We sell vacuum pumps and accessories to materials, electronics and teaching laboratories, which keep asking us for an oven to go with them. We need a benchtop laboratory vacuum oven for drying, curing and degassing samples; the customer supplies the pump.

1. Chamber of at least 38 litres with two removable shelves. Each takes a tray 250 x 350 mm, 90 mm tall, weighing 8 kg. A shelf drawn out to its stop must not tip.
2. Shelf temperature adjustable from 60 to 180 °C. A stuck control must not let it overheat.
3. Pressure down to 2 mbar. Full vacuum at full temperature must leave no lasting deformation. If purge gas is left on, the oven must relieve itself below 50 mbar.
4. Separate vacuum and vent/purge connections, each throttled by hand, for hose of 1/4 in (6.35 mm) bore. A knock of 80 N on either must do no harm.
5. Our stock dial vacuum gauge, with 1/4 NPT male thread below, must screw on and be readable from the front.
6. Samples visible under vacuum through at least 200 x 200 mm.
7. Door closes with one hand and at most 50 N, opens at least 90°, and stops there against a 30 N push at its free edge.
8. Runs from a 120 V, 15 A outlet (NEMA 5-15), drawing at most 12 A.
9. At most 650 mm wide, 700 mm deep (without cord) and 670 mm high over everything that sticks out; at most 85 kg.
10. Inside it meets air, nitrogen, water vapour and traces of solvent, and is wiped with alcohol.
11. 400 a year. A mid-priced instrument: cost matters, but so does a long service life.

The maker has a general metal shop with cutting, forming, welding, machining and finishing, and the usual outside suppliers of castings, mouldings, rubber, plastics, glass, springs, insulation and electrical parts.

The designer's answer:

## What the atmosphere does

Vacuum sets the structure. A chamber 305 mm square and 452 mm deep holds 42 litres and both trays. Outside air then presses each long wall with 0.1013 MPa × 305 × 452 mm = 14 kN, and the window with about 11 kN (332 mm square at the seal's edge). This load acts hot, when 304 stainless yields at only about 120 MPa.

The other cases are small but awkward: 80 N on a valve far out from the chamber wall, 30 N on the edge of an open door, and purge gas pushing the window outwards.

## A light box that does not cave in

| Choice | Option | Result |
|---|---|---|
| Chamber | Round shell, about 330 mm bore | Needs no ribs, but wants a rolled shell and curved heaters |
| | Square, plain plate | Needs about 7 mm: 31 kg of wall, and the oven passes 85 kg |
| | **Square, 3 mm with two bands** | 18 kg with its bands; flat walls for heaters |
| Heat | Heaters inside | Live parts in solvent vapour, and sealed feedthroughs |
| | **Heaters on the outer walls** | Nothing electrical in the vacuum |
| Window | Fixed in the door | The settling seal drags on hinges and latch |
| | **Floating on springs** | The load goes straight into the rim |

Unribbed, a 3 mm wall would see about 470 MPa. Two bands of folded channel, 40 x 25 mm, leave bays of about 121 mm: 0.5 × 0.1013 × 121² / 3² = 82 MPa. The flat back has no bands, so it is 8 mm thick, at about 45 MPa.

Two folded shells make the four walls. Their seams run along roof and floor, 30 mm off centre, which keeps them clear of the heaters, the heat spreaders and the gauge pipe.

## Heating through the wall

Four 275 W strip heaters give 1,100 W, or 9.2 A. With 30 to 45 mm of insulation the loss is roughly 0.08 W/mK × 0.92 m² × 230 K / 0.042 m = 400 W. The rest serves the window and the warm-up.

Stainless steel spreads heat badly. Under each heater lie two 3 mm aluminium angles that carry heat across the side wall and on to roof or floor. The bands stand 25 mm high, which leaves room for spreader, heater and brace beneath the insulation.

A capillary thermostat controls the heat. A 275 °C limit thermostat and a 300 °C thermal fuse are in series with it. All three sense on the spreaders beside the rear heaters.

The hot chamber stands on ceramic spacers and slides in slots under spring washers as it grows. The front panel clears the rim by 2 mm.

## A window that seals before the pump starts

The glass is toughened, 12.7 mm thick. Its stress is about 0.287 × 0.1013 × 332² / 12.7² = 20 MPa, against some 120 MPa strength.

Four springs of 26 N press it on a silicone gasket and bend the gasket's thin lip by 1.3 mm, which starts the seal. As the pressure falls, the glass can move 4.5 mm inwards on its studs. It can also move 2.5 mm outwards, so overpressure lifts it: about 115 N over 0.10 to 0.11 m² is 10 to 12 mbar. A polycarbonate shield covers the 230 mm window opening.

A quarter turn of the T handle runs a ramped cam behind a keeper. Half the spring force acts at the latch: 52 N × tan(24° + 11°) × 18 / 35 mm is about 19 N at the hand, or some 25 N with the remaining friction. Slots in the hinge leaves set the gasket's squeeze.

## Ports that stay cool

The width allowed leaves room for a needle valve on each side, with the gauge on top. Their stainless pipes have a 12 mm waist with an 8 mm bore, so little heat reaches valve and gauge. Each valve opens 4 mm in four turns, and its packing holds the setting. The gauge screws into a bought 1/4 NPT half coupling welded to its pipe.

## Pieces, materials and processes

At 400 a year, folded sheet beats press tools. Moulds are kept for the gasket, the handle and the valve knobs, and the valve bodies are cast.

| Pieces | Material | Process | What it asks |
|---|---|---|---|
| Housing, far side, base, front and back panels, door | Steel DC01, 1.2 to 3 mm | Laser, brake where bent, powder coat | Corner reliefs, holes clear of bends |
| Shells, bands, back | Stainless 304 | Laser, brake where bent, TIG | Bend radius of one thickness, torch room |
| Rim | Stainless 304, 11 mm finished | Laser; milled on the welded chamber | Stock on the face, round groove corners |
| Spreaders; shelves | Aluminium 1050; 5052 | Laser, brake | Soft enough grades to bend |
| Hinge brackets and leaves, latch cam | Steel S235 | Laser, then brake, mill or ream; zinc | Reamed pin and bush seats |
| Valve bodies | Bronze CuAl10 | Investment cast, turned, nickel | Seat and stem thread in one chucking |
| Union nuts, barbs | Brass C360 | Turned from hexagon bar | Stock flats |
| Gasket | Silicone | Compression moulded | Parting line off the sealing face |
| T handle, valve knobs | Bakelite | Compression moulded | Draft |
| Insulation | Ceramic fibre board | Mostly sawn and drilled | Plain slabs |

Bought parts include glass, gauge and its coupling, heaters, controls, cord, hinge bushes, feet and fasteners.

## Order of assembly

1. Weld the chamber with its pipes and bands, mill the rim, passivate and leak-test.
2. Fit spreaders, heaters, limit thermostat and fuse.
3. Add collar, front and floor insulation, then deck, front panel, hinge brackets and gasket.
4. Slide in the shelves, hang the door and fit the latch.
5. Fit the controls and sensing bulb, wire up, and screw on the base.
6. Pack the side and top insulation, lower the housing, and close the back.
7. Screw in gauge and valves with sealant; test earth, heat and vacuum hold.

## Check against the brief

1. **Chamber and shelves: met.** 42 litres; 281 mm between the shelf guards, 356 mm behind the thermometer and at least 116 mm of height. A shelf drawn 255 mm droops about 1.5° against its guards and stops. Held level, it comes out. With 8 kg at its front, the drawn shelf sees 9,000 N mm / 237 mm³ = 38 MPa, against some 75 MPa for hot 5052.
2. **Temperature: range to be tested; overheating open.** I estimate 218 °C on the shelves at full dial. The limit's seat then reaches about 255 °C, only 20 K below its trip, so early trips are possible. With a stuck control the wall should peak near 290 °C, and the shelves would reach about 20 + 255 × 198 / 235 = 235 °C, far over the 180 °C asked. The dial needs a stop at 180 °C on the shelves, and the limit a lower trip to suit; neither is in the model yet.
3. **Pressure: to be tested.** The plain wall has 82 MPa against about 120 MPa hot; the port holes need a hot vacuum proof. The valve sockets are bored 9 mm, over the usual 8.7 mm tap drill, to ease threading, so sealant must fill the thread crests. Relief is calculated at 10 to 12 mbar.
4. **Connections: hose and throttling met; knock to be tested.** The barbs are 7.4 mm over their crests for the 6.35 mm bore, and each line has its needle valve. With 80 N on the knob of an open valve, the 5 mm stem sees about 124 MPa, the valve's neck 80 MPa and the pipe's waist 77 MPa. The 3 mm wall round the pipe is the weak place: its stress under knock and vacuum must be worked out, and a pad welded on if it passes the hot yield.
5. **Gauge: met.** 1/4 NPT, facing forwards.
6. **View: met.** 230 x 230 mm.
7. **Door: closing met, about 25 N; opening met, 100°; push to be tested.** The stop sees 30 × 400 / 25 = 480 N, or 42 MPa in its horn; the panel behind may flex, by how much is to be calculated before release.
8. **Supply: met.** 9.2 A.
9. **Size and mass: met.** 580 mm wide over the knobs with both valves open, 613 mm deep from handle to breaker, 602 mm high over the gauge, 76 kg. Fibre board is about 11.5 kg of that; glass wool would save some 10 kg.
10. **Gases and cleaning: to be tested with the customers' solvents.** Stainless steel, aluminium, glass, silicone, PTFE, bronze, brass and thread sealant meet the gas; no paint does.
11. **Volume: suited to the processes. Cost: not costed; parts and labour must be priced before release. Service life: not shown; gasket, latch and thermostat need endurance tests at heat.**

The deck may reach 77 °C in a 40 °C room, so the cord is a 105 °C grade. The temperature of the outer skin is still to be measured.

design.py (build123d, millimetres) builds the pieces and their assembly, and ends with product, the parts list, where each made piece names the folder of its shop programs. Its other words: bodies: what moves as one, the first standing still; joins: how the copies of a body hold; joints: a tree, each at 0 in the pose drawn; after: joints that move first; holds_by: the pair that keeps a setting, or hand, or load; stops: copies that meet at the end of a range; springs: their two ends; cables: drawn only; order: each copy with the way it comes from, and how far; show: about six seconds of the product at work; comes_out: pulls right out; bends: pressed aside as the other moves; carries: the load of its use; yearly: how many are made in a year; spec: the ratings, loads, sizes and flows of such a product; harnesses: wires and cables with their ends, holds and runs, cut to length. Part 1 of 3:

FILE: design.py
"""Benchtop laboratory vacuum oven, 42 litres, 120 V 1100 W. The door faces -x, the vacuum valve -y."""
from math import cos, radians, sin, tan

from build123d import *


UP, DOWN, FRONT, REAR, NEAR, FAR = (0, 0, 1), (0, 0, -1), (-1, 0, 0), (1, 0, 0), (0, -1, 0), (0, 1, 0)
ON, UNDER = (Align.CENTER, Align.CENTER, Align.MIN), (Align.CENTER, Align.CENTER, Align.MAX)
BOTH, QUARTERS = (-1, 1), (0, 90, 180, 270)
NPT_8, NPT_8_PITCH, NPT_8_TIP, NPT_TAPER = 10.3, 0.941, 9.86, 1 / 16  # 1/8 NPT (ASME B1.20.1), sealed and locked with anaerobic pipe sealant
NPT_4, NPT_4_PITCH = 13.7, 1.411  # 1/4 NPT (ASME B1.20.1), sealed and locked with anaerobic pipe sealant
NPT_8_CORE, NPT_4_CORE = 9, 11.1  # the 1/8 sockets wedge on their flanks; their crests are cut back from 8.7
PILOT, CLEAR, CLEAR_M6, CLINCH_M4, CLINCH_M6, STANDOFF_D = 3.3, 5, 7, 5.4, 8.7, 7.1

# Cabinet
DEPTH, WIDTH, HEIGHT, FOOT_H = 560, 458, 504, 20
SKIN, SHEET, PANEL_T, PLAY = 1.2, 2, 3, 1  # the housing goes over the chassis with this play a side
SIDE, TOP = WIDTH / 2, FOOT_H + HEIGHT
INNER = SIDE - SKIN - PLAY
AXIS, PORT_X = 300, 68  # height of the chamber's middle; plane of gauge and valves
FRONT_LIP, REAR_LIP, BASE_H, FLANGE, PORT_HOLE = 15, 22, 16, 20, 24
TOE_L, TOE_W = 24, FRONT_LIP - 3 * SKIN  # each front lip ends in a toe that stands on the base
FLOOR = FOOT_H + SHEET

# Chamber
HALF, WALL, RIM_X, RIM_T, RIM_HALF, BACK_X, BACK_T = 152.5, 3, 36, 11, 167, 488, 8
OUTER, SHELL_X, SEAM = HALF + WALL, RIM_X + RIM_T, -30  # the seams run along roof and floor, clear of heaters, spreaders and gauge pipe
GROOVE_HALF, GROOVE_R, GROOVE_W, GROOVE_DEEP = 159.5, 12, 8, 5
# Gasket, 50 Shore A: a thin lip that the glass springs bend by 1.3 to start the seal, and a cushion that bears the vacuum
GASKET = [(-3.7, -5), (3.7, -5), (4.3, -4), (4.3, 1.8), (7.3, 5.2), (7.3, 5.9), (6.8, 6.4), (6, 6.4), (2.4, 3), (-3.7, 3), (-4.3, 2.5)]
BANDS, BAND_W, BAND_H = (188, 348), 40, 25
LEG_D, LEG_H, LEG_Y, SPACER_H, BLIND = 16, 27, 140, 3, 10
LUG_Y, LUG_Z, LUG_T, LUG_W = 188, 90, 6, 30
MOUNT_HOLE, MOUNT_SLOT, MOUNT_WASHER = 9, 13, 1.5  # the hot chamber grows by 1 and slides under spring washers
PIPE_END = 3  # the pipes end this far under the housing's face; valves and gauge can be wrenched as much further in
SHELF_Z, SHELF_L, SHELF_W, SHELF_H, RAIL_L = (205, 325), 420, 2 * HALF - 4, 14, 380
GUARD_L, GUARD_W, GUARD_T, GUARD_GAP, CATCH_L, CATCH_H = 120, 12, 5, 3, 20, 2
SHELF_X = BACK_X - SHELF_L / 2
PANEL_X = SHELL_X - SPACER_H - PANEL_T
JACKET = OUTER + BAND_H
DECK_Z, DECK_HALF, DECK_X = AXIS - JACKET - LEG_H - SPACER_H, 200, (66, DEPTH - 2 * SKIN)
WOOL_X, WOOL_SIDE, WOOL_TOP, WOOL_COLLAR = (56, 548), 45, 40, 36
WOOL_FRONT, TIE_ROOM, TIE_DEEP = WOOL_X[0] - PANEL_X - PANEL_T, 16, 2

# Door, hinges and latch
DOOR_Y, DOOR_Z, DOOR_T, WINDOW = 206, 186, 26, 230
SHIELD, SHIELD_T, SHIELD_GAP, SHIELD_PITCH = 280, 3, 8, 256
GLASS, GLASS_T, PAD, PAD_L, PAD_AT = 350, 12.7, 1, 60, 138
OVERHANG = 7  # the glass is wider on the hinge side, so that its clips swing clear of the gasket's lip
CLIP_X, STUD_AT, FLOAT = 16, 152, (-2.5, 4.5)  # the glass floats on four sprung studs: the rim alone bears the vacuum, and 12 mbar of overpressure lifts it off
GLASS_X = CLIP_X + SKIN + PAD
SPRING_D, SPRING_WIRE, SPRING_L, SPRING_FREE = 14, 1.2, CLIP_X - SHEET, 26
PIVOT_X, PIVOT_Y, PIN_D, PIN_SEAT, HINGE_T, SWING = 13, 194, 8, 10, 5, 100
LEAF_BOLTS, FOOT_BOLTS, BUSH_D, BUSH_FLANGE = (25, 55), (27, 49), 12, 2
LATCH_Y, KEEPER_OUT, KEEPER_DOWN, KEEPER_HEAD = -188, 5, 24, 18
CAM_X, CAM_T, CAM_R, CAM_HUB, CAM_FLATS, CAM_REACH = 17, 10, 20, 11, 7, 21
RAMP_RISE, RAMP_SIDE = 7, 8.5  # the ramp takes up the glass's float and the lip's squeeze
SPINDLE_D, BUSH_FACE, WAVE_H, SHIM = 10, 3, 0.8, 0.5
HUB_X = -BUSH_FACE - SHIM

# T handle
GRIP_X, GRIP_L, GRIP_T, GRIP_W, HUB_D = -36, 85, 13, 23, 21

# Needle valve: heights from the housing's face
BRANCH_Z, BRANCH_D, BRANCH_L, BARREL_D, BARREL, WRENCH_PAD = 15, 13, 10, 16, (7, 28), (10, 16)
INLET_Z, OUTLET_X, RELIEF, RING_D, RING_H = -10, 20, 2, 31, 4
SEAT_Z, BORE, STEM_D, STEM_M, BONNET_M, BONNET_Z, LIFT = 12, 4, 5, 8, 13, 35, 4
BOX_D, BOX_Z, BACKING_T, PACKING_H, GLAND_H = 9, 29, 1, 3, 7.5  # stuffing box in the bonnet
NUT_Z, NUT_H, NUT_AF = 30, 12, 16
KNOB_Z, KNOB_H, KNOB_D, KNOB_WAIST, CAP_D, CAP_T = 43, 14, 26, 6, 18, 0.5
KNOB_SEAT, STEM_FLATS = 7, 3.8
UNION_X, UNION_L, UNION_AF, BARB_X, BARB_AF, BARB_L = 14, 13, 14, 30, 11, 32
TUBE_D, TUBE_X, UNION_M, UNION_PITCH, UNION_ROOM, MOUTH_D = 6.35, 12.5, 11.11, 1.27, 11, 8.2  # compression joint for 1/4 in tube, 7/16-20 UNF
SERRATIONS, SERRATION, CREST, ROOT = 5, 4, 7.4, 6.2  # for hose of 6.35 (1/4 in) bore

# Gauge
GAUGE_D, GAUGE_T, GAUGE_BACK, GAUGE_UP, GAUGE_SQUARE = 68, 27, 7.5, 43.5, 14
GAUGE_THREAD = 13

# Electrics
HEATER_X, HEATER_W, HEATER_T, HEATER_L = (128, 408), 64, 8, 240
SPREADER_T, SPREADER_X, WING_Y, WING_STUD = 3, (-72, 36), 45, 65  # along x from its heater; its wing on roof or floor ends at WING_Y
HOT_FACE = OUTER + SPREADER_T
BRACE_L, BRACE_STUDS = 230, [Pos(0, s * 90) for s in BOTH]
SENSOR_X, SENSOR_Z, BULB_Z, BULB_D, BULB_L = 452, 60, 210, 3, 180  # phial and cut-outs lie on the spreaders, beside the rear heaters
CAPILLARY_Y, SPARE_X, SPARE_R = -182, 270, 30
CONTROL_Z, CONTROL_TOP, CONTROL_PITCH, DIAL_SWEEP, TICK_R, TICK_L = 62, 90, 110, 270, 22, 4
CONTROL_W = WIDTH - 2 * FRONT_LIP - 3  # it comes out forward, between the lips
CORD_Y, CORD_D, CORD_LAY, BREAKER_Y = -95, 8.4, 8.6, -40
TAB_PITCH, TAB_L, POLE_Y, EAR, EAR_T, TAG_T, TAG_L = 12, 9, 8, 16, 1.5, 0.8, 9


def at(x, y, z, axis=UP):
    """A place whose z points along axis; its x is the product's x, or y if the axis lies along x."""
    return Plane((x, y, z), (0, axis[0], 0) if axis[0] else (1, 0, 0), axis).location


# Places
CENTRE = at(0, 0, AXIS)
VALVES = [at(PORT_X, s * SIDE, AXIS, (0, s, 0)) for s in BOTH]  # vacuum, and the vent on the far side
OUTLETS = [v * Pos(0, 0, BRANCH_Z) * Rot(0, 90, 0) for v in VALVES]
GAUGE = at(PORT_X, 0, TOP)
DIAL = at(PORT_X + GAUGE_BACK, 0, TOP + GAUGE_UP, FRONT)
FEET = [at(x, s * 185, FOOT_H, DOWN) for x in (90, 500) for s in BOTH]
LEGS = [at(x, s * LEG_Y, DECK_Z) for x in BANDS for s in BOTH]
LUGS = [at(PANEL_X + PANEL_T, s * LUG_Y, AXIS + k * LUG_Z, REAR) * Rot(0, 0, 90 - 90 * s) for s in BOTH for k in BOTH]
FLIP = Rot(180, 0, 0)
HEATERS = [at(x, s * HOT_FACE, AXIS, (0, s, 0)) * Rot(0, 0, 90 + 90 * s) for s in BOTH for x in HEATER_X]
SPREADERS = [at(x, 0, AXIS) * Rot(0, 0, end) * Rot(a, 0, 0) for x, end in zip(HEATER_X, (0, 180)) for a in (0, 180)]
BULB_CLIPS, CUTOUTS = ([at(SENSOR_X, s * HOT_FACE, AXIS + k * SENSOR_Z, (0, s, 0)) for k in BOTH] for s in BOTH)
HEATER_STUDS, EAR_STUDS = [h * p for h in HEATERS for p in BRACE_STUDS], [p * Pos(EAR, 0) for p in BULB_CLIPS + CUTOUTS]
CHAMBER_EARTH = at(BACK_X + BACK_T, 90, 190, REAR)
WING_STUDS = [at(x, s * WING_STUD, AXIS + k * OUTER, (0, 0, k)) for k in BOTH for s in BOTH for x in HEATER_X]
STUDS = [p * Pos(0, 0, -SPREADER_T) for p in HEATER_STUDS + EAR_STUDS] + [CHAMBER_EARTH] + WING_STUDS
GROMMETS = [at(x, s * (HOT_FACE + HEATER_T / 2), DECK_Z) for s in BOTH for x in HEATER_X]
GROMMETS += [at(SENSOR_X, -HOT_FACE - BULB_D / 2, DECK_Z), at(BACK_X, HOT_FACE + 11, DECK_Z), at(BACK_X + BACK_T + 8, CHAMBER_EARTH.position.Y, DECK_Z)]
THERMOSTAT, LAMP, SWITCH = (at(SKIN, k * CONTROL_PITCH, CONTROL_Z, FRONT) for k in (-1, 0, 1))
THERMOSTAT_SCREWS = [THERMOSTAT * Pos(s * 14, 0) for s in BOTH]
CORD_BUSH, BREAKER = (at(DECK_X[1], y, CONTROL_Z, REAR) for y in (CORD_Y, BREAKER_Y))
DECK_EARTHS = [at(x, y, DECK_Z, DOWN) for x, y in ((490, -175), (470, 50), (130, 110))]  # the first is for the cord alone
CONTROL_EARTH, BASE_EARTH, BACK_EARTH = at(18, 40, CONTROL_TOP, DOWN), at(130, 150, FOOT_H), at(DEPTH, 5, 55, FRONT)
EARTH_TABS = [p * Pos(0, 0, t) for p, t in ((BASE_EARTH, SHEET), (CONTROL_EARTH, SKIN), (BACK_EARTH, SKIN))]
BLOCK = at(265, 0, DECK_Z - SHEET, DOWN)
BLOCK_SCREWS = [BLOCK * Pos(s * 46, 0, 4) for s in BOTH]
PLUG = at(691, -83, 13) * Rot(0, 0, -6) * Rot(0, -90, 0)
CORD_TIES = [Pos(x, y, CORD_LAY + 1) * Rot(0, 0, a) * at(0, 0, 0, REAR) for x, y, a in ((624, -109, 0), (592, -186, 192))]
LOOM_TIES = [at(x, y, DECK_Z - SHEET, DOWN) * Rot(0, 0, a) for x, y, a in ((120, -45, 0), (210, -45, 0), (330, -45, 0), (440, -45, 0), (440, 90, 90))]
LEAD_TIES = [at(x, s * 100, DECK_Z - SHEET, DOWN) * Rot(0, 0, 90) for s in BOTH for x in (160, 375)]
CAPILLARY_CLIPS = [at(x, CAPILLARY_Y, DECK_Z - SHEET, DOWN) * Rot(0, 0, -90) for x in (SPARE_X + 45, SPARE_X - 45, 100)]
CLIP_SCREWS = [p * Pos(EAR, 0, EAR_T) for p in CAPILLARY_CLIPS]
DECK_SCREWS = [at(x, s * (DECK_HALF + 10), FOOT_H, DOWN) for x in (90, 310, 530) for s in BOTH]
PANEL_SCREWS = [at(PANEL_X + 15, s * 140, FOOT_H, DOWN) for s in BOTH]
CONTROL_SCREWS = [at(PANEL_X - SKIN, s * 110, CONTROL_TOP + 7, FRONT) for s in BOTH]
FRONT_SCREWS = [at(SKIN, s * 190, FOOT_H + 10, FRONT) for s in BOTH]
TOE_SCREWS = [at(TOE_L - 7, s * (SIDE - FRONT_LIP + TOE_W / 2), FOOT_H, DOWN) for s in BOTH]
REAR_SCREWS = [at(DEPTH, s * (SIDE - 13), FOOT_H + 10, REAR) for s in BOTH]
BACK_SCREWS = [at(DEPTH, s * y, z, REAR) for y, z in ((SIDE - 13, 250), (SIDE - 13, 470), (90, TOP - 13)) for s in BOTH]
DOOR = at(0, 0, AXIS, REAR)
CORNERS = [DOOR * Pos(x, 0) * Rot(0, 0, a) for a, x in zip(QUARTERS, (OVERHANG, 0, 0, OVERHANG))]
PADS = [c * Rot(0, 0, a) * Pos(s * PAD_AT, GLASS / 2) for c in CORNERS for a, s in ((0, 1), (-90, -1))]
GLASS_STUDS = [c * Pos(STUD_AT, STUD_AT) for c in CORNERS]
SHIELD_POSTS = [DOOR * g * FLIP for g in GridLocations(SHIELD_PITCH, SHIELD_PITCH, 2, 2)]
LEAVES = [at(PIVOT_X, PIVOT_Y, AXIS + s * DOOR_Z) * Rot(0, 90 - 90 * s, 0) for s in BOTH]
LEAF_NUTS = [p * Pos(0, -y) for p in LEAVES for y in LEAF_BOLTS]
ARM = DOOR_Z + HINGE_T + BUSH_FLANGE
BUSHES = [at(PIVOT_X, PIVOT_Y, AXIS - ARM), at(PIVOT_X, PIVOT_Y, AXIS + ARM + 1, DOWN)]
BRACKETS = [BUSHES[0], at(PIVOT_X, PIVOT_Y, AXIS + ARM + 1 + HINGE_T)]
BRACKET_HOLES = [at(PANEL_X - PIVOT_X, 3, -z, REAR) for z in FOOT_BOLTS]
BRACKET_NUTS = [b * h for b in BRACKETS for h in BRACKET_HOLES]
LATCH = at(0, LATCH_Y, AXIS, FRONT)
KEEPER = at(PANEL_X, LATCH_Y - KEEPER_OUT, AXIS - KEEPER_DOWN, REAR)


# Features that many pieces share

def fold(plane, points, t, length):
    """Sheet of thickness t, bent at a radius of t along a centre line, centred on the plane."""
    here, *corners = map(Vector, points)
    with BuildPart() as strip:
        with BuildSketch(plane):
            with BuildLine():
                for corner, onward in zip(corners, corners[1:]):
                    start, end = (corner + (p - corner).normalized() * 1.5 * t for p in (here, onward))
                    TangentArc(start, end, tangent=Line(here, start) % 1)
                    here = end
                Line(here, corners[-1])
            trace(line_width=t)
        extrude(amount=length / 2, both=True)
    return strip.part


def channel(width, height, t):
    """Centre line of a U with these outside sizes."""
    x = (width - t) / 2
    return [(-x, height), (-x, t / 2), (x, t / 2), (x, height)]


def pan(length, width, height, t):
    """A tray with four flanges and relieved corners."""
    with BuildPart() as tray:
        add(fold(Plane.XZ, channel(length, height, t), t, width - 4 * t - 1))
        add(fold(Plane.YZ, channel(width, height, t), t, length - 4 * t - 1))
    return tray.part


def turned(profile):
    """A solid round z, from (diameter, z) along its outside."""
    with BuildPart() as solid:
        with BuildSketch(Plane.XZ):
            Polygon((0, profile[0][1]), *[(d / 2, z) for d, z in profile], (0, profile[-1][1]), align=None)
        revolve(axis=Axis.Z)
    return solid.part


def hexagon(flats, z, height):
    with BuildPart() as bar:
        with BuildSketch(Plane.XY.offset(z)):
            RegularPolygon(flats / 2, 6, major_radius=False)
        extrude(amount=height)
    return bar.part


def pierce(places, d):
    """Holes through the sheet that lies at these places."""
    with Locations(*places):
        Cylinder(d / 2, 14, mode=Mode.SUBTRACT)


def plan(places):
    return [(p.position.X, p.position.Y) for p in places]


def blind(z, d, pitch, depth):
    """A tapped blind hole down from z; the flat-bottomed core goes three pitches deeper."""
    with Locations((0, 0, z)):
        Cylinder(d / 2, depth, align=UNDER, mode=Mode.SUBTRACT)
        Cylinder((d - pitch) / 2, depth + 3 * pitch, align=UNDER, mode=Mode.SUBTRACT)


def make_ring(bore, outside, height):
    with BuildPart() as ring:
        Cylinder(outside / 2, height, align=ON)
        Hole(bore / 2)
    return ring.part


# Cabinet: its sheets share the cabinet's origin

SKIN_L, BEND = DEPTH - SKIN, 2 * SKIN


def lips(edge):
    """Centre line of a skin at that edge, with its front and rear lips turned in."""
    m = SKIN / 2
    return [(m, edge - FRONT_LIP), (m, edge - m), (SKIN_L - m, edge - m), (SKIN_L - m, edge - REAR_LIP)]


def make_far_side():  # spot-welded over the housing's far flange
    m = SKIN / 2
    with BuildPart() as side:
        add(fold(Plane.XY.offset((FOOT_H + TOP - BEND - 1) / 2), lips(SIDE), SKIN, HEIGHT - BEND - 1))
        with Locations(Pos(DEPTH / 2, SIDE, TOP - 1) * Rot(45, 0, 0)):
            Box(DEPTH, 4 * REAR_LIP, REAR_LIP, align=ON, mode=Mode.SUBTRACT)  # mitres
        with Locations((0, SIDE - BEND, FLOOR + BEND)):
            Box(2 * BEND, FRONT_LIP, BASE_H, align=(Align.CENTER, Align.MAX, Align.MAX), mode=Mode.SUBTRACT)
        add(fold(Plane.XZ.offset(TOE_SCREWS[0].position.Y), [(m, FLOOR + FLANGE), (m, FLOOR + m), (TOE_L, FLOOR + m)], SKIN, TOE_W))
        pierce(REAR_SCREWS, CLEAR + 0.5)
        pierce(BACK_SCREWS + TOE_SCREWS, PILOT)
        pierce(VALVES, PORT_HOLE)
    return side.part


def make_housing():  # top and near side in one
    y, z = SIDE - SKIN / 2, TOP - SKIN / 2
    with BuildPart() as housing:
        add(fold(Plane.XZ.offset(SKIN / 2), lips(TOP), SKIN, WIDTH - SKIN - 2 * BEND - 2))
        with Locations(*[Pos(DEPTH / 2, s * SIDE, TOP + 0.5) * Rot(s * 45, 0, 0) for s in BOTH]):
            Box(DEPTH, 4 * REAR_LIP, REAR_LIP, align=UNDER, mode=Mode.SUBTRACT)  # mitres
        add(fold(Plane.YZ.offset(SKIN_L / 2), [(-y, TOP - FLANGE), (-y, z), (y - SKIN, z), (y - SKIN, TOP - FLANGE)], SKIN, SKIN_L - 2 * BEND))
        add(make_far_side().mirror(Plane.XZ))
        pierce(BACK_SCREWS, PILOT)
        pierce([GAUGE], PORT_HOLE)
    return housing.part


def make_back_panel():
    with BuildPart() as panel:
        with BuildSketch(Plane.YZ.offset(DEPTH - SKIN)):
            with Locations((0, FOOT_H + HEIGHT / 2)):
                RectangleRounded(WIDTH - 1, HEIGHT - 1, 2)
            with Locations(((CORD_Y + BREAKER_Y) / 2, FOOT_H)):
                RectangleRounded(90, 120, 5, mode=Mode.SUBTRACT)  # round cord and breaker
            with Locations((100, CONTROL_Z)), GridLocations(14, 0, 12, 1):
                SlotOverall(36, 4, rotation=90, mode=Mode.SUBTRACT)  # vents of the wiring bay
        extrude(amount=SKIN)
        pierce(REAR_SCREWS + BACK_SCREWS, CLEAR + 0.5)
        pierce([BACK_EARTH], 4)
    return panel.part


def make_base():
    with BuildPart() as base:
        with Locations((DEPTH / 2, 0, FOOT_H)):
            add(pan(DEPTH - 4 * SKIN, 2 * INNER, BASE_H, SHEET))
        with Locations(*[(0, s * SIDE, FOOT_H) for s in BOTH]):
            Box(2 * (TOE_L + 4), WIDTH - CONTROL_W, BASE_H, align=ON, mode=Mode.SUBTRACT)
        with Locations((TOE_SCREWS[0].position.X, 0, FOOT_H)):
            Box(17, 2 * INNER, SHEET, align=ON)  # flat ears under the housing's toes
        with BuildSketch(Plane.XY.offset(FOOT_H)):
            with Locations(*plan(TOE_SCREWS)):
                SlotOverall(9, CLEAR)  # the slots take up the housing's length
            with Locations((160, 0)), GridLocations(0, 14, 1, 12):
                SlotOverall(36, 4)  # air inlet
        extrude(amount=SHEET, mode=Mode.SUBTRACT)
        pierce(FEET, CLINCH_M6)
        pierce(DECK_SCREWS + PANEL_SCREWS, CLEAR + 0.5)
        pierce(FRONT_SCREWS + REAR_SCREWS, PILOT)
        pierce([BASE_EARTH], 4)
    return base.part


def make_deck():  # carries the chamber and roofs the wiring bay
    m, (x0, x1) = SHEET / 2, DECK_X
    hat = [(DECK_HALF + FLANGE, FLOOR + m), (DECK_HALF - m, FLOOR + m), (DECK_HALF - m, DECK_Z - m)]
    with BuildPart() as deck:
        add(fold(Plane.YZ.offset((x0 + x1 - 5) / 2), hat + [(-y, z) for y, z in hat[::-1]], SHEET, x1 - 5 - x0))
        add(fold(Plane.XZ.offset(-(CORD_Y + BREAKER_Y) / 2), [(x1 - 20, DECK_Z - m), (x1 - m, DECK_Z - m), (x1 - m, FOOT_H + BASE_H + 1)], SHEET, 110))
        with BuildSketch(Plane(CORD_BUSH)):
            Circle(7)
            Rectangle(14, 12.6, mode=Mode.INTERSECT)
        extrude(amount=-SHEET, mode=Mode.SUBTRACT)
        with BuildSketch(*LEGS):
            SlotOverall(MOUNT_SLOT, MOUNT_HOLE)
        extrude(amount=-SHEET, mode=Mode.SUBTRACT)
        with BuildSketch(*LOOM_TIES, *LEAD_TIES):
            with GridLocations(0, 7, 1, 2):
                SlotOverall(8, 3)  # a bridge for a cable tie
        extrude(amount=-SHEET, mode=Mode.SUBTRACT)
        pierce(GROMMETS, 12)
        pierce(DECK_SCREWS + BLOCK_SCREWS + CLIP_SCREWS, PILOT)
        pierce([BREAKER], 10.3)
        pierce(DECK_EARTHS, 4)
    return deck.part


def make_front_panel():  # carries the hinges and the keeper
    m = PANEL_T / 2
    x, lip, top, low = PANEL_X + m, WOOL_X[0], TOP - SKIN - PLAY - m, FOOT_H + BASE_H + 2
    with BuildPart() as panel:
        add(fold(Plane.XZ, [(DECK_X[0] - 2, FLOOR + m), (x, FLOOR + m), (x, top), (lip, top)], PANEL_T, 2 * INNER - 5 * PANEL_T))
        add(fold(Plane.XY.offset((low + top - FLANGE) / 2), [(PANEL_X + u, y) for y, u in channel(2 * INNER, lip - PANEL_X, PANEL_T)], PANEL_T, top - FLANGE - low))
        with BuildSketch(Plane.YZ.offset(PANEL_X)):
            with Locations((0, AXIS)):
                RectangleRounded(2 * RIM_HALF + 4, 2 * RIM_HALF + 4, 18)  # a gap parts it from the hot rim; the front insulation shuts it
            with Locations((0, CONTROL_Z)):
                RectangleRounded(280, 44, 8)
        extrude(amount=PANEL_T, mode=Mode.SUBTRACT)
        pierce(LUGS, MOUNT_HOLE)
        pierce(BRACKET_NUTS + [KEEPER], CLINCH_M6)
        pierce(PANEL_SCREWS + CONTROL_SCREWS, CLINCH_M4)
    return panel.part


TICKS = [THERMOSTAT * p for p in PolarLocations(TICK_R, 11, -45, DIAL_SWEEP, endpoint=True)]


def make_control_panel(engraved=True):
    x, z, lip = 1.5 * SKIN, CONTROL_TOP - SKIN / 2, PANEL_X - SKIN / 2
    with BuildPart() as panel:
        add(fold(Plane.XZ, [(x, FOOT_H), (x, z), (PANEL_X - HINGE_T - 1, z)], SKIN, CONTROL_W))
        add(fold(Plane.XZ, [(20, z), (lip, z), (lip, CONTROL_TOP + 12.5)], SKIN, 350))
        pierce(CONTROL_SCREWS + FRONT_SCREWS, CLEAR)
        pierce(THERMOSTAT_SCREWS, 4.5)
        pierce([THERMOSTAT], 10)
        pierce([LAMP], 22.3)
        pierce([CONTROL_EARTH], 4)
        with Locations(SWITCH):
            Box(30.2, 22.2, 4, mode=Mode.SUBTRACT)
        if engraved:
            with Locations(*TICKS):
                Box(TICK_L, 0.3, 0.3, align=UNDER, mode=Mode.SUBTRACT)
    return panel.part


def make_slab(width, thickness, holes, d):  # insulation
    with BuildPart() as slab:
        with BuildSketch():
            with Locations((sum(WOOL_X) / 2, 0)):
                Rectangle(WOOL_X[1] - WOOL_X[0], width)
            with Locations(*holes):
                Circle(d / 2, mode=Mode.SUBTRACT)
        extrude(amount=thickness)
    return slab.part


def make_floor_insulation():
    with BuildPart() as slab:
        add(make_slab(2 * (JACKET + WOOL_SIDE), LEG_H + SPACER_H, plan(LEGS + GROMMETS), 19))
        with Locations(*plan(LOOM_TIES + LEAD_TIES)):
            add(turned([(TIE_ROOM, 0), (TIE_ROOM, TIE_DEEP), (0.1, TIE_DEEP + 0.3 * TIE_ROOM)]), mode=Mode.SUBTRACT)  # drilled blind over the cable ties
    return slab.part


def make_side_insulation():
    return make_slab(2 * JACKET, WOOL_SIDE, [(PORT_X, 0)], 16)


def make_top_insulation():
    return make_slab(2 * (JACKET + WOOL_SIDE), WOOL_TOP, [(PORT_X, 0)], 19)


def make_back_insulation():
    with BuildPart() as slab:
        Box(2 * JACKET, 2 * JACKET, WOOL_TOP, align=ON)
    return slab.part


def make_front_insulation():  # lines the front panel and hugs the rim
    low, high = CONTROL_TOP + 14, TOP - SKIN - PLAY - 2 * PANEL_T
    spots = lambda places: [(p.position.Y, p.position.Z) for p in places]
    with BuildPart() as frame:
        with BuildSketch():
            with Locations((0, (low + high) / 2)):
                Rectangle(2 * INNER - 4 * PANEL_T, high - low)
            with Locations((0, AXIS)):
                RectangleRounded(2 * RIM_HALF + 1, 2 * RIM_HALF + 1, 16, mode=Mode.SUBTRACT)
            with Locations(*spots(p * Pos(-9, 0) for p in LUGS)):
                RectangleRounded(44, LUG_W + 8, 3, mode=Mode.SUBTRACT)
            with Locations(*spots(BRACKET_NUTS[2:] + [KEEPER])):
                Circle(6, mode=Mode.SUBTRACT)
        extrude(amount=WOOL_FRONT)
    return frame.part


def make_collar_insulation():  # four lie on the spreaders, and plug the front of the heaters' jacket
    with BuildPart() as strip:
        with BuildSketch():
            with Locations((WOOL_X[0] + WOOL_COLLAR / 2, (JACKET - HOT_FACE) / 2)):
                Rectangle(WOOL_COLLAR, JACKET + HOT_FACE)
            with Locations((PORT_X, 0)):
                Circle(9.5, mode=Mode.SUBTRACT)
        extrude(amount=JACKET - HOT_FACE)
    return strip.part


# Chamber

def make_shell(s):
    with BuildPart() as shell:
        line = [(s * (OUTER - y), z) for z, y in channel(2 * OUTER, OUTER - s * SEAM, WALL)]
        add(fold(Plane.YZ.offset((SHELL_X + BACK_X) / 2), line, WALL, BACK_X - SHELL_X))
        pierce([Rot(a, 0, 0) * Pos(PORT_X, 0, HALF) for a in (-90, 0, 90)], 12.2)
    return shell.part


def make_near_shell():
    return make_shell(-1)


def make_far_shell():
    return make_shell(1)


def make_chamber_back():
    with BuildPart() as back:
        with BuildSketch():
            RectangleRounded(2 * OUTER + 10, 2 * OUTER + 10, 10)
        extrude(amount=BACK_T)
    return back.part


def make_rim():  # faced and grooved on the welded chamber
    with BuildPart() as rim:
        with BuildSketch():
            RectangleRounded(2 * RIM_HALF, 2 * RIM_HALF, 16)
            RectangleRounded(2 * HALF, 2 * HALF, WALL, mode=Mode.SUBTRACT)
        extrude(amount=-RIM_T)
        with BuildSketch():
            for w, mode in ((GROOVE_W, Mode.ADD), (-GROOVE_W, Mode.SUBTRACT)):
                RectangleRounded(2 * GROOVE_HALF + w, 2 * GROOVE_HALF + w, GROOVE_R + w / 2, mode=mode)
        extrude(amount=-GROOVE_DEEP, mode=Mode.SUBTRACT)
    return rim.part


def gasket_ring(section):
    """A section carried round the middle of the rim's groove."""
    with BuildPart() as ring:
        with BuildSketch(mode=Mode.PRIVATE) as path:
            RectangleRounded(2 * GROOVE_HALF, 2 * GROOVE_HALF, GROOVE_R)
        with BuildSketch(Plane.XZ):
            Polygon(*[(GROOVE_HALF + u, z) for u, z in section], align=None)
        sweep(path=path.wire())
    return ring.part


def make_door_gasket():
    return gasket_ring(GASKET)


PIPE_BORE, PIPE_THREAD, PIPE_RELIEF = 8, 12, 3
COUPLING_D, COUPLING_L, SPIGOT_D, SPIGOT_L = 19, 17.5, NPT_4_CORE - 0.3, 2  # 1/4 NPT half coupling (ASME B16.11), and the spigot that centres it
PORT_PIPE, GAUGE_PIPE = (  # spigot, weld collar, a thin waist that keeps the heat from valve and gauge, socket or flange for the coupling
    [(11, 0), (12, 0.5), (12, WALL), (16, WALL), (16, WALL + 4), (12, WALL + 4), (12, length - 20), (d, length - 20), (d, length - coupling)]
    for d, length, coupling in ((16, SIDE - PIPE_END - HALF, 0), (COUPLING_D, TOP - PIPE_END - AXIS - HALF, COUPLING_L)))


def make_port_pipe():
    mouth, small = PORT_PIPE[-1][1], NPT_8 - PIPE_THREAD * NPT_TAPER
    end, floor = mouth - PIPE_THREAD, mouth - PIPE_THREAD - PIPE_RELIEF
    socket = [(NPT_8_CORE, floor - 2), (NPT_8_CORE, floor), (NPT_8, floor), (NPT_8, end), (small, end), (NPT_8, mouth)]  # NPT taper, with a relief behind it
    with BuildPart() as pipe:
        add(turned(PORT_PIPE))
        Hole(PIPE_BORE / 2)
        add(turned(socket), mode=Mode.SUBTRACT)
    return pipe.part


def make_gauge_pipe():
    with BuildPart() as pipe:
        add(turned(GAUGE_PIPE))
        with Locations((0, 0, GAUGE_PIPE[-1][1])):
            Cylinder(SPIGOT_D / 2, SPIGOT_L, align=ON)
        Hole(PIPE_BORE / 2)
    return pipe.part


def make_gauge_coupling():  # bought; the origin is at its mouth
    with BuildPart() as coupling:
        Cylinder(COUPLING_D / 2, COUPLING_L, align=UNDER)
        Hole(NPT_4_CORE / 2)
        add(turned([(NPT_4 - GAUGE_THREAD * NPT_TAPER, -GAUGE_THREAD), (NPT_4, 0)]), mode=Mode.SUBTRACT)
    return coupling.part


def make_stiffener():  # four make a band; each runs on over the end of the next
    return fold(Plane.XZ, [(x, -z) for x, z in channel(BAND_W, BAND_H, WALL)], WALL, 2 * OUTER + BAND_H)


def make_leg():
    with BuildPart() as leg:
        Cylinder(LEG_D / 2, LEG_H, align=UNDER)
        blind(0, 6, 1, BLIND)
    return leg.part


def make_lug(tapped=True):
    with BuildPart() as lug:
        with BuildSketch():
            with Locations((-9, 0)):
                RectangleRounded(40, LUG_W, 3)
        extrude(amount=LUG_T)
        if tapped:
            Hole(3)
    return lug.part


def make_left_spreader():  # an aluminium angle under half a heater; it leads the heat over the wall and round the corner
    mid, (x0, x1) = OUTER + SPREADER_T / 2, SPREADER_X
    with BuildPart() as spreader:
        add(fold(Plane.YZ.offset((x0 + x1) / 2), [(-mid, 1), (-mid, mid), (-WING_Y, mid)], SPREADER_T, x1 - x0))
        pierce([at(0, -mid, BRACE_STUDS[1].position.Y, NEAR), at(HEATER_X[1] - SENSOR_X - EAR, -mid, SENSOR_Z, NEAR)], 10)
        with BuildSketch(at(x0, -OUTER, 0, NEAR)):
            RectangleRounded(50, 26, 5)  # round the port pipe
        with BuildSketch(at(0, -WING_Y, OUTER)):
            SlotCenterToCenter(2 * (WING_STUD - WING_Y + 2), 9, rotation=90)  # open, so that it slides on from the side
        extrude(amount=SPREADER_T, mode=Mode.SUBTRACT)
    return spreader.part


def make_right_spreader():
    return make_left_spreader().mirror(Plane.XZ)


def make_heater_brace():  # presses heater and spreaders on the wall along their whole length
    with BuildPart() as brace:
        add(fold(Plane.XZ, channel(HEATER_W, 10, SKIN), SKIN, BRACE_L))
        pierce(BRACE_STUDS, CLEAR_M6)
    return brace.part


def make_shelf_rail():
    return fold(Plane.YZ, [(SHEET / 2, -FLANGE), (SHEET / 2, -SHEET / 2), (25, -SHEET / 2)], SHEET, RAIL_L)


def make_shelf_guard():  # over the shelf's flange: a drawn shelf droops against it by 1.5 degrees and can't tip
    with BuildPart() as guard:
        Box(GUARD_L, GUARD_W, GUARD_T, align=ON)
    return guard.part


def make_shelf():
    with BuildPart() as shelf:
        add(pan(SHELF_L, SHELF_W, SHELF_H, SHEET))
        with Locations((0, 0, SHELF_H)), GridLocations(SHELF_L - 4 * SHEET - 1 - CATCH_L, SHELF_W - SHEET, 2, 2):
            Box(CATCH_L, SHEET, CATCH_H, align=ON)  # the rear pair stops a drooping shelf at the guards; held level, it comes out
    return shelf.part


# Door

def make_door():
    local = lambda places: [DOOR.inverse() * p for p in places]
    with BuildPart() as door:
        add(pan(2 * DOOR_Y, 2 * DOOR_Z, DOOR_T, SHEET))
        with BuildSketch():
            RectangleRounded(WINDOW, WINDOW, 12)
        extrude(amount=SHEET, mode=Mode.SUBTRACT)
        with Locations((-DOOR_Y, 0, CAM_X - 1.5)):
            Box(10, 2 * CAM_REACH, DOOR_T, align=ON, mode=Mode.SUBTRACT)  # the ends of this notch stop the latch
        pierce(local(SHIELD_POSTS), STANDOFF_D)
        pierce(local(GLASS_STUDS), 8)
        pierce(local(LEAF_NUTS), CLINCH_M6)
        pierce(local([LATCH]), 14.3)
    return door.part


def make_safety_shield():
    with BuildPart() as shield:
        with BuildSketch():
            RectangleRounded(SHIELD, SHIELD, 12)
            with GridLocations(SHIELD_PITCH, SHIELD_PITCH, 2, 2):
                Circle((CLEAR + 0.5) / 2, mode=Mode.SUBTRACT)  # roomy, so that it can grow when warm
        extrude(amount=SHIELD_T)
    return shield.part


def make_glass_clip():  # grips a corner of the glass; the origin is at its stud
    edge, m = GLASS / 2 + PAD + SKIN / 2 - STUD_AT, SKIN / 2
    lip = SKIN + 2 * PAD + GLASS_T + m
    hook = [(-12, m), (edge, m), (edge, lip), (edge - 6.5, lip)]
    with BuildPart() as clip:
        add(fold(Plane.XZ.offset(STUD_AT - PAD_AT), hook, SKIN, PAD_L))
        add(fold(Plane.YZ.offset(PAD_AT - STUD_AT), hook, SKIN, PAD_L))
        pierce([Pos()], 5.2)
    return clip.part


PAD_OUT, PAD_IN = GLASS_T / 2 + PAD, GLASS_T / 2 - 0.2
PAD_SECTION = [(-5, -PAD_OUT), (0.2, -PAD_OUT), (PAD, 0.8 - PAD_OUT), (PAD, PAD_OUT - 0.8), (0.2, PAD_OUT), (-5, PAD_OUT),
               (-5, PAD_IN), (0, PAD_IN), (0, -PAD_IN), (-5, -PAD_IN)]


def make_glass_pad():
    with BuildPart() as pad:
        with BuildSketch(Plane.YZ):
            Polygon(*PAD_SECTION, align=None)
        extrude(amount=PAD_L / 2, both=True)
    return pad.part


STUD_STOP, STUD_END, STUD_THREAD = SPRING_L + FLOAT[0], CLIP_X + FLOAT[1], 8.5
SPRING_STUD = [(5, -SKIN), (5, 0), (11, 0), (11, STUD_STOP), (7, STUD_STOP), (7, STUD_END - 0.3), (6.4, STUD_END)]


def make_guide_stud():
    with BuildPart() as stud:
        add(turned(SPRING_STUD))
        blind(STUD_END, 4, 0.7, STUD_THREAD)
    return stud.part


HORN = round(LEAF_BOLTS[0] * sin(radians(SWING - 90)) + 5, 2)  # the inner leaf bolt's head stops on the bracket's horn


def make_hinge_bracket(seat=BUSH_D):
    m = HINGE_T / 2
    x = PANEL_X - PIVOT_X - m
    with BuildPart() as bracket:
        add(fold(Plane.XZ.offset(-3), [(-14, -m), (x, -m), (x, -FOOT_BOLTS[1] - 12)], HINGE_T, 31))
        with BuildSketch():
            Polygon((-14, 0), (-14, 18.5), (-30, 18.5), (-30, HORN), (-18.5, HORN), align=None)
        extrude(amount=-HINGE_T)
        fillet(bracket.edges().filter_by(Axis.Z).filter_by(lambda e: e.center().X < 0), 2.5)
        with Locations((x, -12.5, -22)):
            Box(HINGE_T, 10, FOOT_BOLTS[1], align=UNDER, mode=Mode.SUBTRACT)  # room for the glass clip
        pierce([Pos()], seat)
        with BuildSketch(*BRACKET_HOLES):
            SlotOverall(9.6, 6.6, rotation=90)  # the slots set the door's height
        extrude(amount=-HINGE_T, mode=Mode.SUBTRACT)
    return bracket.part


def make_hinge_leaf(seat=PIN_SEAT):
    with BuildPart() as leaf:
        with BuildSketch():
            with Locations((0, -LEAF_BOLTS[1] / 2)):
                SlotCenterToCenter(LEAF_BOLTS[1], 22, rotation=90)
            with Locations(*[(0, -y) for y in LEAF_BOLTS]):
                SlotOverall(8.6, 6.6, mode=Mode.SUBTRACT)  # the slots set the gasket's squeeze
        extrude(amount=HINGE_T)
        Hole(seat / 2)
    return leaf.part


PIN_TIGHT, PIN_FIT = PIN_SEAT + 0.03, PIN_D - 0.05
HINGE_PIN = [(PIN_TIGHT, 0), (PIN_TIGHT, HINGE_T - 0.8), (PIN_SEAT - 0.4, HINGE_T - 0.3), (PIN_FIT, HINGE_T - 0.3), (PIN_FIT, 15), (PIN_D - 1, 16)]


def make_hinge_pin():  # its head is pressed into the leaf, and shut in between door and bush
    return turned(HINGE_PIN)


# Latch: z points out of the door's face

BUSH_END, CAM_BACK, SPINDLE_FIT = WAVE_H - CAM_X, -CAM_X - CAM_T, SPINDLE_D - 0.06
LATCH_BUSH = [(12.8, BUSH_END), (14, BUSH_END + 0.6), (14, -1.5), (12.7, -1.5), (12.7, 0), (24, 0), (24, BUSH_FACE - 1), (22, BUSH_FACE)]
SPINDLE = [(4.8, CAM_BACK - 8), (6, CAM_BACK - 7.4), (6, CAM_BACK - 1), (4.7, CAM_BACK - 1), (4.7, CAM_BACK + 0.5), (SPINDLE_FIT, CAM_BACK + 0.5),
           (SPINDLE_FIT, 4), (SPINDLE_D, 5), (SPINDLE_D, 14), (8.5, 14), (8.5, 17), (SPINDLE_D, 17), (SPINDLE_D, 36)]
KEEPER_L = PANEL_X - CAM_X  # set on its thread, and locked by a nut
KEEPER_PIN = [(5, -9), (6, -8.5), (6, KEEPER_L), (KEEPER_HEAD, KEEPER_L), (KEEPER_HEAD, KEEPER_L + 4), (KEEPER_HEAD - 2, KEEPER_L + 5)]
KEEPER_SLOT = 2


def make_latch_bush():
    with BuildPart() as bush:
        add(turned(LATCH_BUSH))
        Hole(SPINDLE_D / 2)
    return bush.part


def make_latch_spindle():
    with BuildPart() as spindle:
        add(turned(SPINDLE))
        with Locations((0, 0, -CAM_X)), GridLocations(CAM_FLATS + 4, 0, 2, 1):
            Box(4, 10, CAM_T, align=UNDER, mode=Mode.SUBTRACT)
    return spindle.part


def make_t_handle(cored=True):
    tip = 5
    with BuildPart() as handle:
        with BuildSketch():
            with BuildLine():
                back = ThreePointArc((tip - GRIP_L / 2, tip), (0, GRIP_T / 2), (GRIP_L / 2 - tip, tip))
                TangentArc(back @ 1, (GRIP_L / 2, 0), tangent=back % 1)
                TangentArc(back @ 0, (-GRIP_L / 2, 0), tangent=-(back % 0))
                Line((-GRIP_L / 2, 0), (GRIP_L / 2, 0))
            make_face()
        bar = revolve(axis=Axis.X, mode=Mode.PRIVATE).rotate(Axis.X, 90)
        with Locations(Pos(0, 0, -GRIP_X) * Rot(0, 0, 90)):
            add(scale(bar, (1, GRIP_W / GRIP_T, 1), mode=Mode.PRIVATE))
        with Locations((0, 0, -HUB_X)):
            Cone(HUB_D / 2 - 0.5, HUB_D / 2, HUB_X - GRIP_X, align=ON)
        fillet(handle.edges(Select.LAST).filter_by(GeomType.BSPLINE), 4)
        if cored:
            add(make_latch_spindle(), mode=Mode.SUBTRACT)  # moulded over the spindle's knurl and groove
    return handle.part


def make_latch_cam(milled=True):
    with BuildPart() as cam:
        with BuildSketch():
            Circle(CAM_R)  # the tongue that passes behind the keeper's head
            with Locations((-CAM_HUB, 0)):
                Rectangle(2 * CAM_R, CAM_REACH, align=(Align.MIN, Align.MAX), mode=Mode.INTERSECT)
            with Locations((CAM_REACH, -CAM_REACH)):  # the lobe that swings in the door's notch
                RectangleRounded(12, CAM_REACH, 2, align=(Align.MAX, Align.MIN))
            Circle(CAM_HUB)
        extrude(amount=-CAM_T)
        if milled:
            with BuildSketch():
                Circle(SPINDLE_D / 2 + 0.15)
                Rectangle(CAM_FLATS + 0.1, 12, mode=Mode.INTERSECT)
            extrude(amount=-CAM_T, mode=Mode.SUBTRACT)
            with BuildSketch(Plane.XZ.offset(RAMP_SIDE)):
                Polygon((KEEPER_OUT, 0), (-CAM_HUB, 0), (-CAM_HUB, -RAMP_RISE), align=None)  # lead-in that draws the door shut
            extrude(amount=CAM_R, mode=Mode.SUBTRACT)
    return cam.part


def make_keeper_pin():
    with BuildPart() as keeper:
        add(turned(KEEPER_PIN))
        with Locations((0, 0, KEEPER_PIN[-1][1])):
            Box(20, KEEPER_SLOT, KEEPER_SLOT, align=UNDER, mode=Mode.SUBTRACT)
    return keeper.part


# Needle valve

INLET = [(8.7, INLET_Z), (NPT_8_TIP + 0.04, INLET_Z + 0.65), (NPT_8, INLET_Z + (NPT_8 - NPT_8_TIP) / NPT_TAPER), (NPT_8, BARREL[0])]
BONNET = [(BONNET_M - 1.4, BARREL[1]), (BONNET_M - 1.4, BARREL[1] + RELIEF), (BONNET_M, BARREL[1] + RELIEF), (BONNET_M, BONNET_Z - 0.6), (BONNET_M - 1.2, BONNET_Z)]
OUTLET = [(9.3, BRANCH_L), (9.3, BRANCH_L + RELIEF), (UNION_M, BRANCH_L + RELIEF), (UNION_M, OUTLET_X - 0.8), (9.5, OUTLET_X)]
BARREL_SKIN = [(13, BARREL[0]), (BARREL_D, BARREL[0] + 1.5), (BARREL_D, BARREL[1])]
SEAT_ANGLE = 60
needle = lambda d: SEAT_Z - (STEM_D - d) / 2 / tan(radians(SEAT_ANGLE / 2))  # height of the cone at a diameter
mouth = lambda d: OUTLET_X - (MOUTH_D - d) / 2 / tan(radians(SEAT_ANGLE / 2))  # likewise for the ferrule's seat
COLLAR, STUB = (BOX_Z - LIFT - 6, BOX_Z - LIFT), KNOB_Z + KNOB_SEAT - 1
TAPPED_Z, SOCKET_D = COLLAR[0] - 1.5, TUBE_D + 0.05
STEM = [(1.5, needle(1.5)), (STEM_D, SEAT_Z), (STEM_D, COLLAR[0]), (STEM_M - 1.2, COLLAR[0]), (STEM_M, COLLAR[0] + 0.6), (STEM_M, COLLAR[1] - 0.6),
        (STEM_M - 1.2, COLLAR[1]), (STEM_D, COLLAR[1]), (STEM_D, STUB - 0.3), (STEM_D - 0.6, STUB), (3, STUB), (3, STUB + 5.2), (2.4, STUB + 5.5)]
NUT_ROOM = BOX_Z + BACKING_T + PACKING_H + GLAND_H - NUT_Z  # leaves 1.5 turns to take up the packing
PACKING_NUT = [(15.6, 0), (18.7, 0.9), (18.7, NUT_H - 3), (14, NUT_H)]
UNION_NUT = [(13.6, 0), (16.4, 0.8), (16.4, 9.2), (13.6, 10), (13.6, UNION_L - 0.5), (12.6, UNION_L)]
UNION_CORE = 9.9
FERRULE = [(6.9, mouth(6.9)), (9, mouth(9)), (9, UNION_X + UNION_ROOM)]
BARB_TIP = TUBE_X - BARB_X
BARB_PLUG = [(TUBE_D - 0.6, BARB_TIP), (TUBE_D, BARB_TIP + 0.3), (TUBE_D, 0), (10.8, 0), (13, 0.6)]
BARB_TAIL = [(13, 6.4), (10.8, 7), (10, 7), (10, 10), (ROOT, BARB_L - SERRATIONS * SERRATION)]
BARB_TAIL += [(d, BARB_L - k * SERRATION + z) for k in range(SERRATIONS, 0, -1) for d, z in ((CREST, 0.8), (ROOT, SERRATION))]
TRIM_BORE = 10.8
TRIM_RING = [(RING_D, 0), (RING_D, 0.8), (RING_D - 4, 1.8), (13, 2.5), (13, RING_H - 0.4), (12.2, RING_H)]


def wrench_pads():
    with BuildPart() as pads:
        with BuildSketch(Plane.XZ):
            with Locations((0, sum(BARREL) / 2)):
                RectangleRounded(*WRENCH_PAD, 2)
        extrude(amount=BARREL_D / 2 + 0.5, both=True)
    return pads.part


def make_valve_body():
    with BuildPart() as body:
        add(turned(INLET + BARREL_SKIN + BONNET))
        add(wrench_pads())
        with Locations(at(0, 0, BRANCH_Z, REAR)):
            add(turned([(BRANCH_D, 0), (BRANCH_D, BRANCH_L)] + OUTLET))
            add(turned([(BORE, 0), (BORE, TUBE_X), (SOCKET_D, TUBE_X), (SOCKET_D, mouth(SOCKET_D)), (MOUTH_D, OUTLET_X)]), mode=Mode.SUBTRACT)
        add(turned([(BORE, INLET_Z), (BORE, needle(BORE)), (STEM_D, SEAT_Z), (STEM_M - 1, SEAT_Z), (STEM_M - 1, TAPPED_Z), (STEM_M, TAPPED_Z),
                    (STEM_M, BOX_Z), (BOX_D, BOX_Z), (BOX_D, BONNET_Z)]), mode=Mode.SUBTRACT)  # seat, stem thread and stuffing box
    return body.part


def make_valve_stem():
    with BuildPart() as stem:
        add(turned(STEM))
        with Locations((0, 0, KNOB_Z)), GridLocations(STEM_FLATS + 4, 0, 2, 1):
            Box(4, 10, 20, align=ON, mode=Mode.SUBTRACT)
    return stem.part


def make_packing_washer():  # on the box's floor: it backs the packing, and stops the stem's collar
    return make_ring(STEM_D + 0.1, BOX_D - 0.1, BACKING_T)


def make_packing():  # as squeezed against the box's wall and the stem
    return make_ring(STEM_D, BOX_D, PACKING_H)


def make_gland():
    return make_ring(STEM_D + 0.1, BOX_D - 0.1, GLAND_H)


def make_packing_nut():
    with BuildPart() as nut:
        add(turned(PACKING_NUT))
        add(hexagon(NUT_AF, 0, NUT_H), mode=Mode.INTERSECT)
        Cylinder(BONNET_M / 2, NUT_ROOM - 2, align=ON, mode=Mode.SUBTRACT)
        Cylinder((BONNET_M - 1) / 2, NUT_ROOM, align=ON, mode=Mode.SUBTRACT)
        Hole(STEM_D / 2 + 0.1)
    return nut.part


def make_valve_knob():
    with BuildPart() as knob:
        add(turned([(16, 0), (18, 3), (KNOB_D - 2, KNOB_WAIST - 1), (KNOB_D, KNOB_WAIST), (KNOB_D - 1, KNOB_H)]))
        fillet(knob.edges().group_by(Axis.Z)[-1], 2)
        with Locations((0, 0, KNOB_WAIST + 0.5)), PolarLocations(KNOB_D / 2 + 3, 12):
            Cone(3, 4, KNOB_H - KNOB_WAIST, align=ON, mode=Mode.SUBTRACT)  # finger flutes
        add(turned([(11, KNOB_SEAT), (12, KNOB_H - CAP_T), (CAP_D + 0.3, KNOB_H - CAP_T), (CAP_D + 0.4, KNOB_H)]), mode=Mode.SUBTRACT)
        with BuildSketch():
            Circle(STEM_D / 2 + 0.05)
            Rectangle(STEM_FLATS + 0.1, 10, mode=Mode.INTERSECT)
        extrude(amount=KNOB_SEAT, mode=Mode.SUBTRACT)
    return knob.part


def make_knob_cap():
    with BuildPart() as cap:
        Cylinder(CAP_D / 2, CAP_T, align=ON)
    return cap.part


def make_union_nut():
    with BuildPart() as nut:
        add(turned(UNION_NUT))
        add(hexagon(UNION_AF, 0, UNION_L), mode=Mode.INTERSECT)
        Cylinder(UNION_M / 2, UNION_ROOM - 2, align=ON, mode=Mode.SUBTRACT)
        Cylinder(UNION_CORE / 2, UNION_ROOM, align=ON, mode=Mode.SUBTRACT)
        Hole(TUBE_D / 2 + 0.075)
    return nut.part


def make_ferrule():  # the nut drives it into its seat, which swages it on the barb's stub
    with BuildPart() as ferrule:
        add(turned(FERRULE))
        with Locations((0, 0, OUTLET_X)):
            Hole(TUBE_D / 2)
    return ferrule.part


def make_hose_barb():
    with BuildPart() as barb:
        add(turned(BARB_PLUG + BARB_TAIL))
        add(hexagon(BARB_AF, BARB_TIP, BARB_L - BARB_TIP), mode=Mode.INTERSECT)
        Hole(BORE / 2)
    return barb.part


def make_trim_ring():  # free on the valve's neck; stuck to the housing once the valve is tight
    with BuildPart() as ring:
        add(turned(TRIM_RING))
        Hole(TRIM_BORE / 2)
    return ring.part


def make_gauge_ring():  # the gauge's square turns and sinks freely in it
    return make_ring(1.5 * GAUGE_SQUARE, RING_D, SKIN)


# Bought: gauge, glass and thermometer

def make_gauge_stem():
    with BuildPart() as stem:
        Box(GAUGE_SQUARE, GAUGE_SQUARE, GAUGE_UP, align=ON)
        with Locations(at(0, 0, GAUGE_UP, FRONT)):
            Cylinder(GAUGE_D / 2, GAUGE_T, mode=Mode.SUBTRACT)
        add(turned([(NPT_4 - (GAUGE_THREAD - PIPE_END) * NPT_TAPER, -GAUGE_THREAD), (NPT_4, -PIPE_END), (NPT_4, 0)]))
        Cylinder(1.5, GAUGE_THREAD, align=UNDER, mode=Mode.SUBTRACT)
    return stem.part


def make_gauge_case():
    with BuildPart() as case:
        Cylinder(GAUGE_D / 2, GAUGE_T, align=ON)
        fillet(case.edges().group_by(Axis.Z)[0], 1.5)
        with Locations((0, 0, GAUGE_T)):
            Cylinder(GAUGE_D / 2 - 2, 5, align=UNDER, mode=Mode.SUBTRACT)
        Box(12, 16, 1, align=ON, mode=Mode.SUBTRACT)  # blow-out panel in the back
    return case.part


def make_gauge_screw():
    with BuildPart() as head:
        add(turned([(6, 0), (6, 1), (4, 2)]))
        with Locations((0, 0, 2)):
            Box(0.8, 6, 2, mode=Mode.SUBTRACT)
    return head.part


def make_gauge_window():
    with BuildPart() as window:
        Cylinder(GAUGE_D / 2, 3, align=ON)
        fillet(window.edges().group_by(Axis.Z)[-1], 1.5)
    return window.part

def make_gauge_dial():
    with BuildPart() as dial:
        with BuildSketch():
            Circle(GAUGE_D / 2 - 2.1)
            for ticks, length in ((31, 2), (7, 5)):
                with PolarLocations(GAUGE_D / 2 - 5 - length / 2, ticks, -45, DIAL_SWEEP, endpoint=True):
                    Rectangle(length, 0.6, mode=Mode.SUBTRACT)
        extrude(amount=0.5)
    return dial.part


def make_gauge_pointer():
    with BuildPart() as pointer:
        with BuildSketch():
            Circle(3)
            Polygon((-8, -1.5), (25, -0.3), (25, 0.3), (-8, 1.5), align=None)
        extrude(amount=0.5)
    return pointer.part


def make_glass():
    with BuildPart() as glass:
        with BuildSketch():
            with Locations((OVERHANG / 2, 0)):
                RectangleRounded(GLASS + OVERHANG, GLASS, 5)
        extrude(amount=GLASS_T)
    return glass.part


def make_thermometer():
    with BuildPart() as meter:
        Box(40, 40, 2, align=ON)
        Box(6, 12, 22, align=ON)
        with Locations(at(-6, 0, 44, FRONT)):
            Cylinder(25, 12, align=UNDER)
            Cylinder(23, 2, align=UNDER, mode=Mode.SUBTRACT)
            with PolarLocations(19, 11, -45, DIAL_SWEEP, endpoint=True):
                Box(4, 0.8, 5, mode=Mode.SUBTRACT)
            with Locations(Rot(0, 0, 200) * Pos(6, 0, -1.5)):
                Box(20, 1.5, 1)
    return meter.part


# Bought: electrics

def tabs(*places):
    """6.3 mm push-on tabs that point down the z of each place."""
    with Locations(*places):
        Box(0.8, 6.3, TAB_L, align=UNDER)


def make_heater():
    with BuildPart() as heater:
        Box(HEATER_W, HEATER_L, HEATER_T, align=ON)
        fillet(heater.edges().filter_by(Axis.Y), 1.5)
        with Locations(*BRACE_STUDS):
            Hole(5)  # roomy, so that it can grow when hot
    return heater.part


def make_cutout(d):  # limit thermostat and thermal fuse: a ceramic body with a fixing ear and two screw terminals
    with BuildPart() as cutout:
        Cylinder(d / 2, 12, align=ON)
        with BuildSketch():
            with Locations((EAR / 2, 0)):
                SlotCenterToCenter(EAR, 13)
        extrude(amount=EAR_T)
        pierce([Pos(EAR, 0)], CLEAR_M6 + 1)
        with Locations((0, 0, 8)):
            Box(6.3, 2 * EAR, 0.8)
            with GridLocations(0, 2 * EAR - 8, 1, 2):
                Cylinder(2.8, 3, align=ON)
    return cutout.part


def make_bulb():
    return turned([(2, 0), (BULB_D, 3), (BULB_D, BULB_L - 2), (2, BULB_L)])


def make_saddle(hole):
    with BuildPart() as clip:
        with BuildSketch(Plane.XZ):
            with Locations((0, BULB_D / 2)):
                Circle(BULB_D / 2 + EAR_T)
            Rectangle(EAR + 7, EAR_T, align=(Align.MIN, Align.MIN))
            Rectangle(10, 4, align=(Align.CENTER, Align.MAX), mode=Mode.SUBTRACT)
            SlotOverall(2 * BULB_D, BULB_D, rotation=90, mode=Mode.SUBTRACT)
        extrude(amount=7, both=True)
        pierce([Pos(EAR, 0)], hole)
    return clip.part


def make_thermostat():
    with BuildPart() as body:
        Box(44, 36, 30, align=UNDER)
        fillet(body.edges().filter_by(Axis.Z), 3)
        Cylinder(3.05, 4, align=UNDER, mode=Mode.SUBTRACT)
        with GridLocations(28, 0, 2, 1):
            Cylinder(2, 9, align=UNDER, mode=Mode.SUBTRACT)
        tabs((-14, 0, -30), (-2, 0, -30))
    return body.part
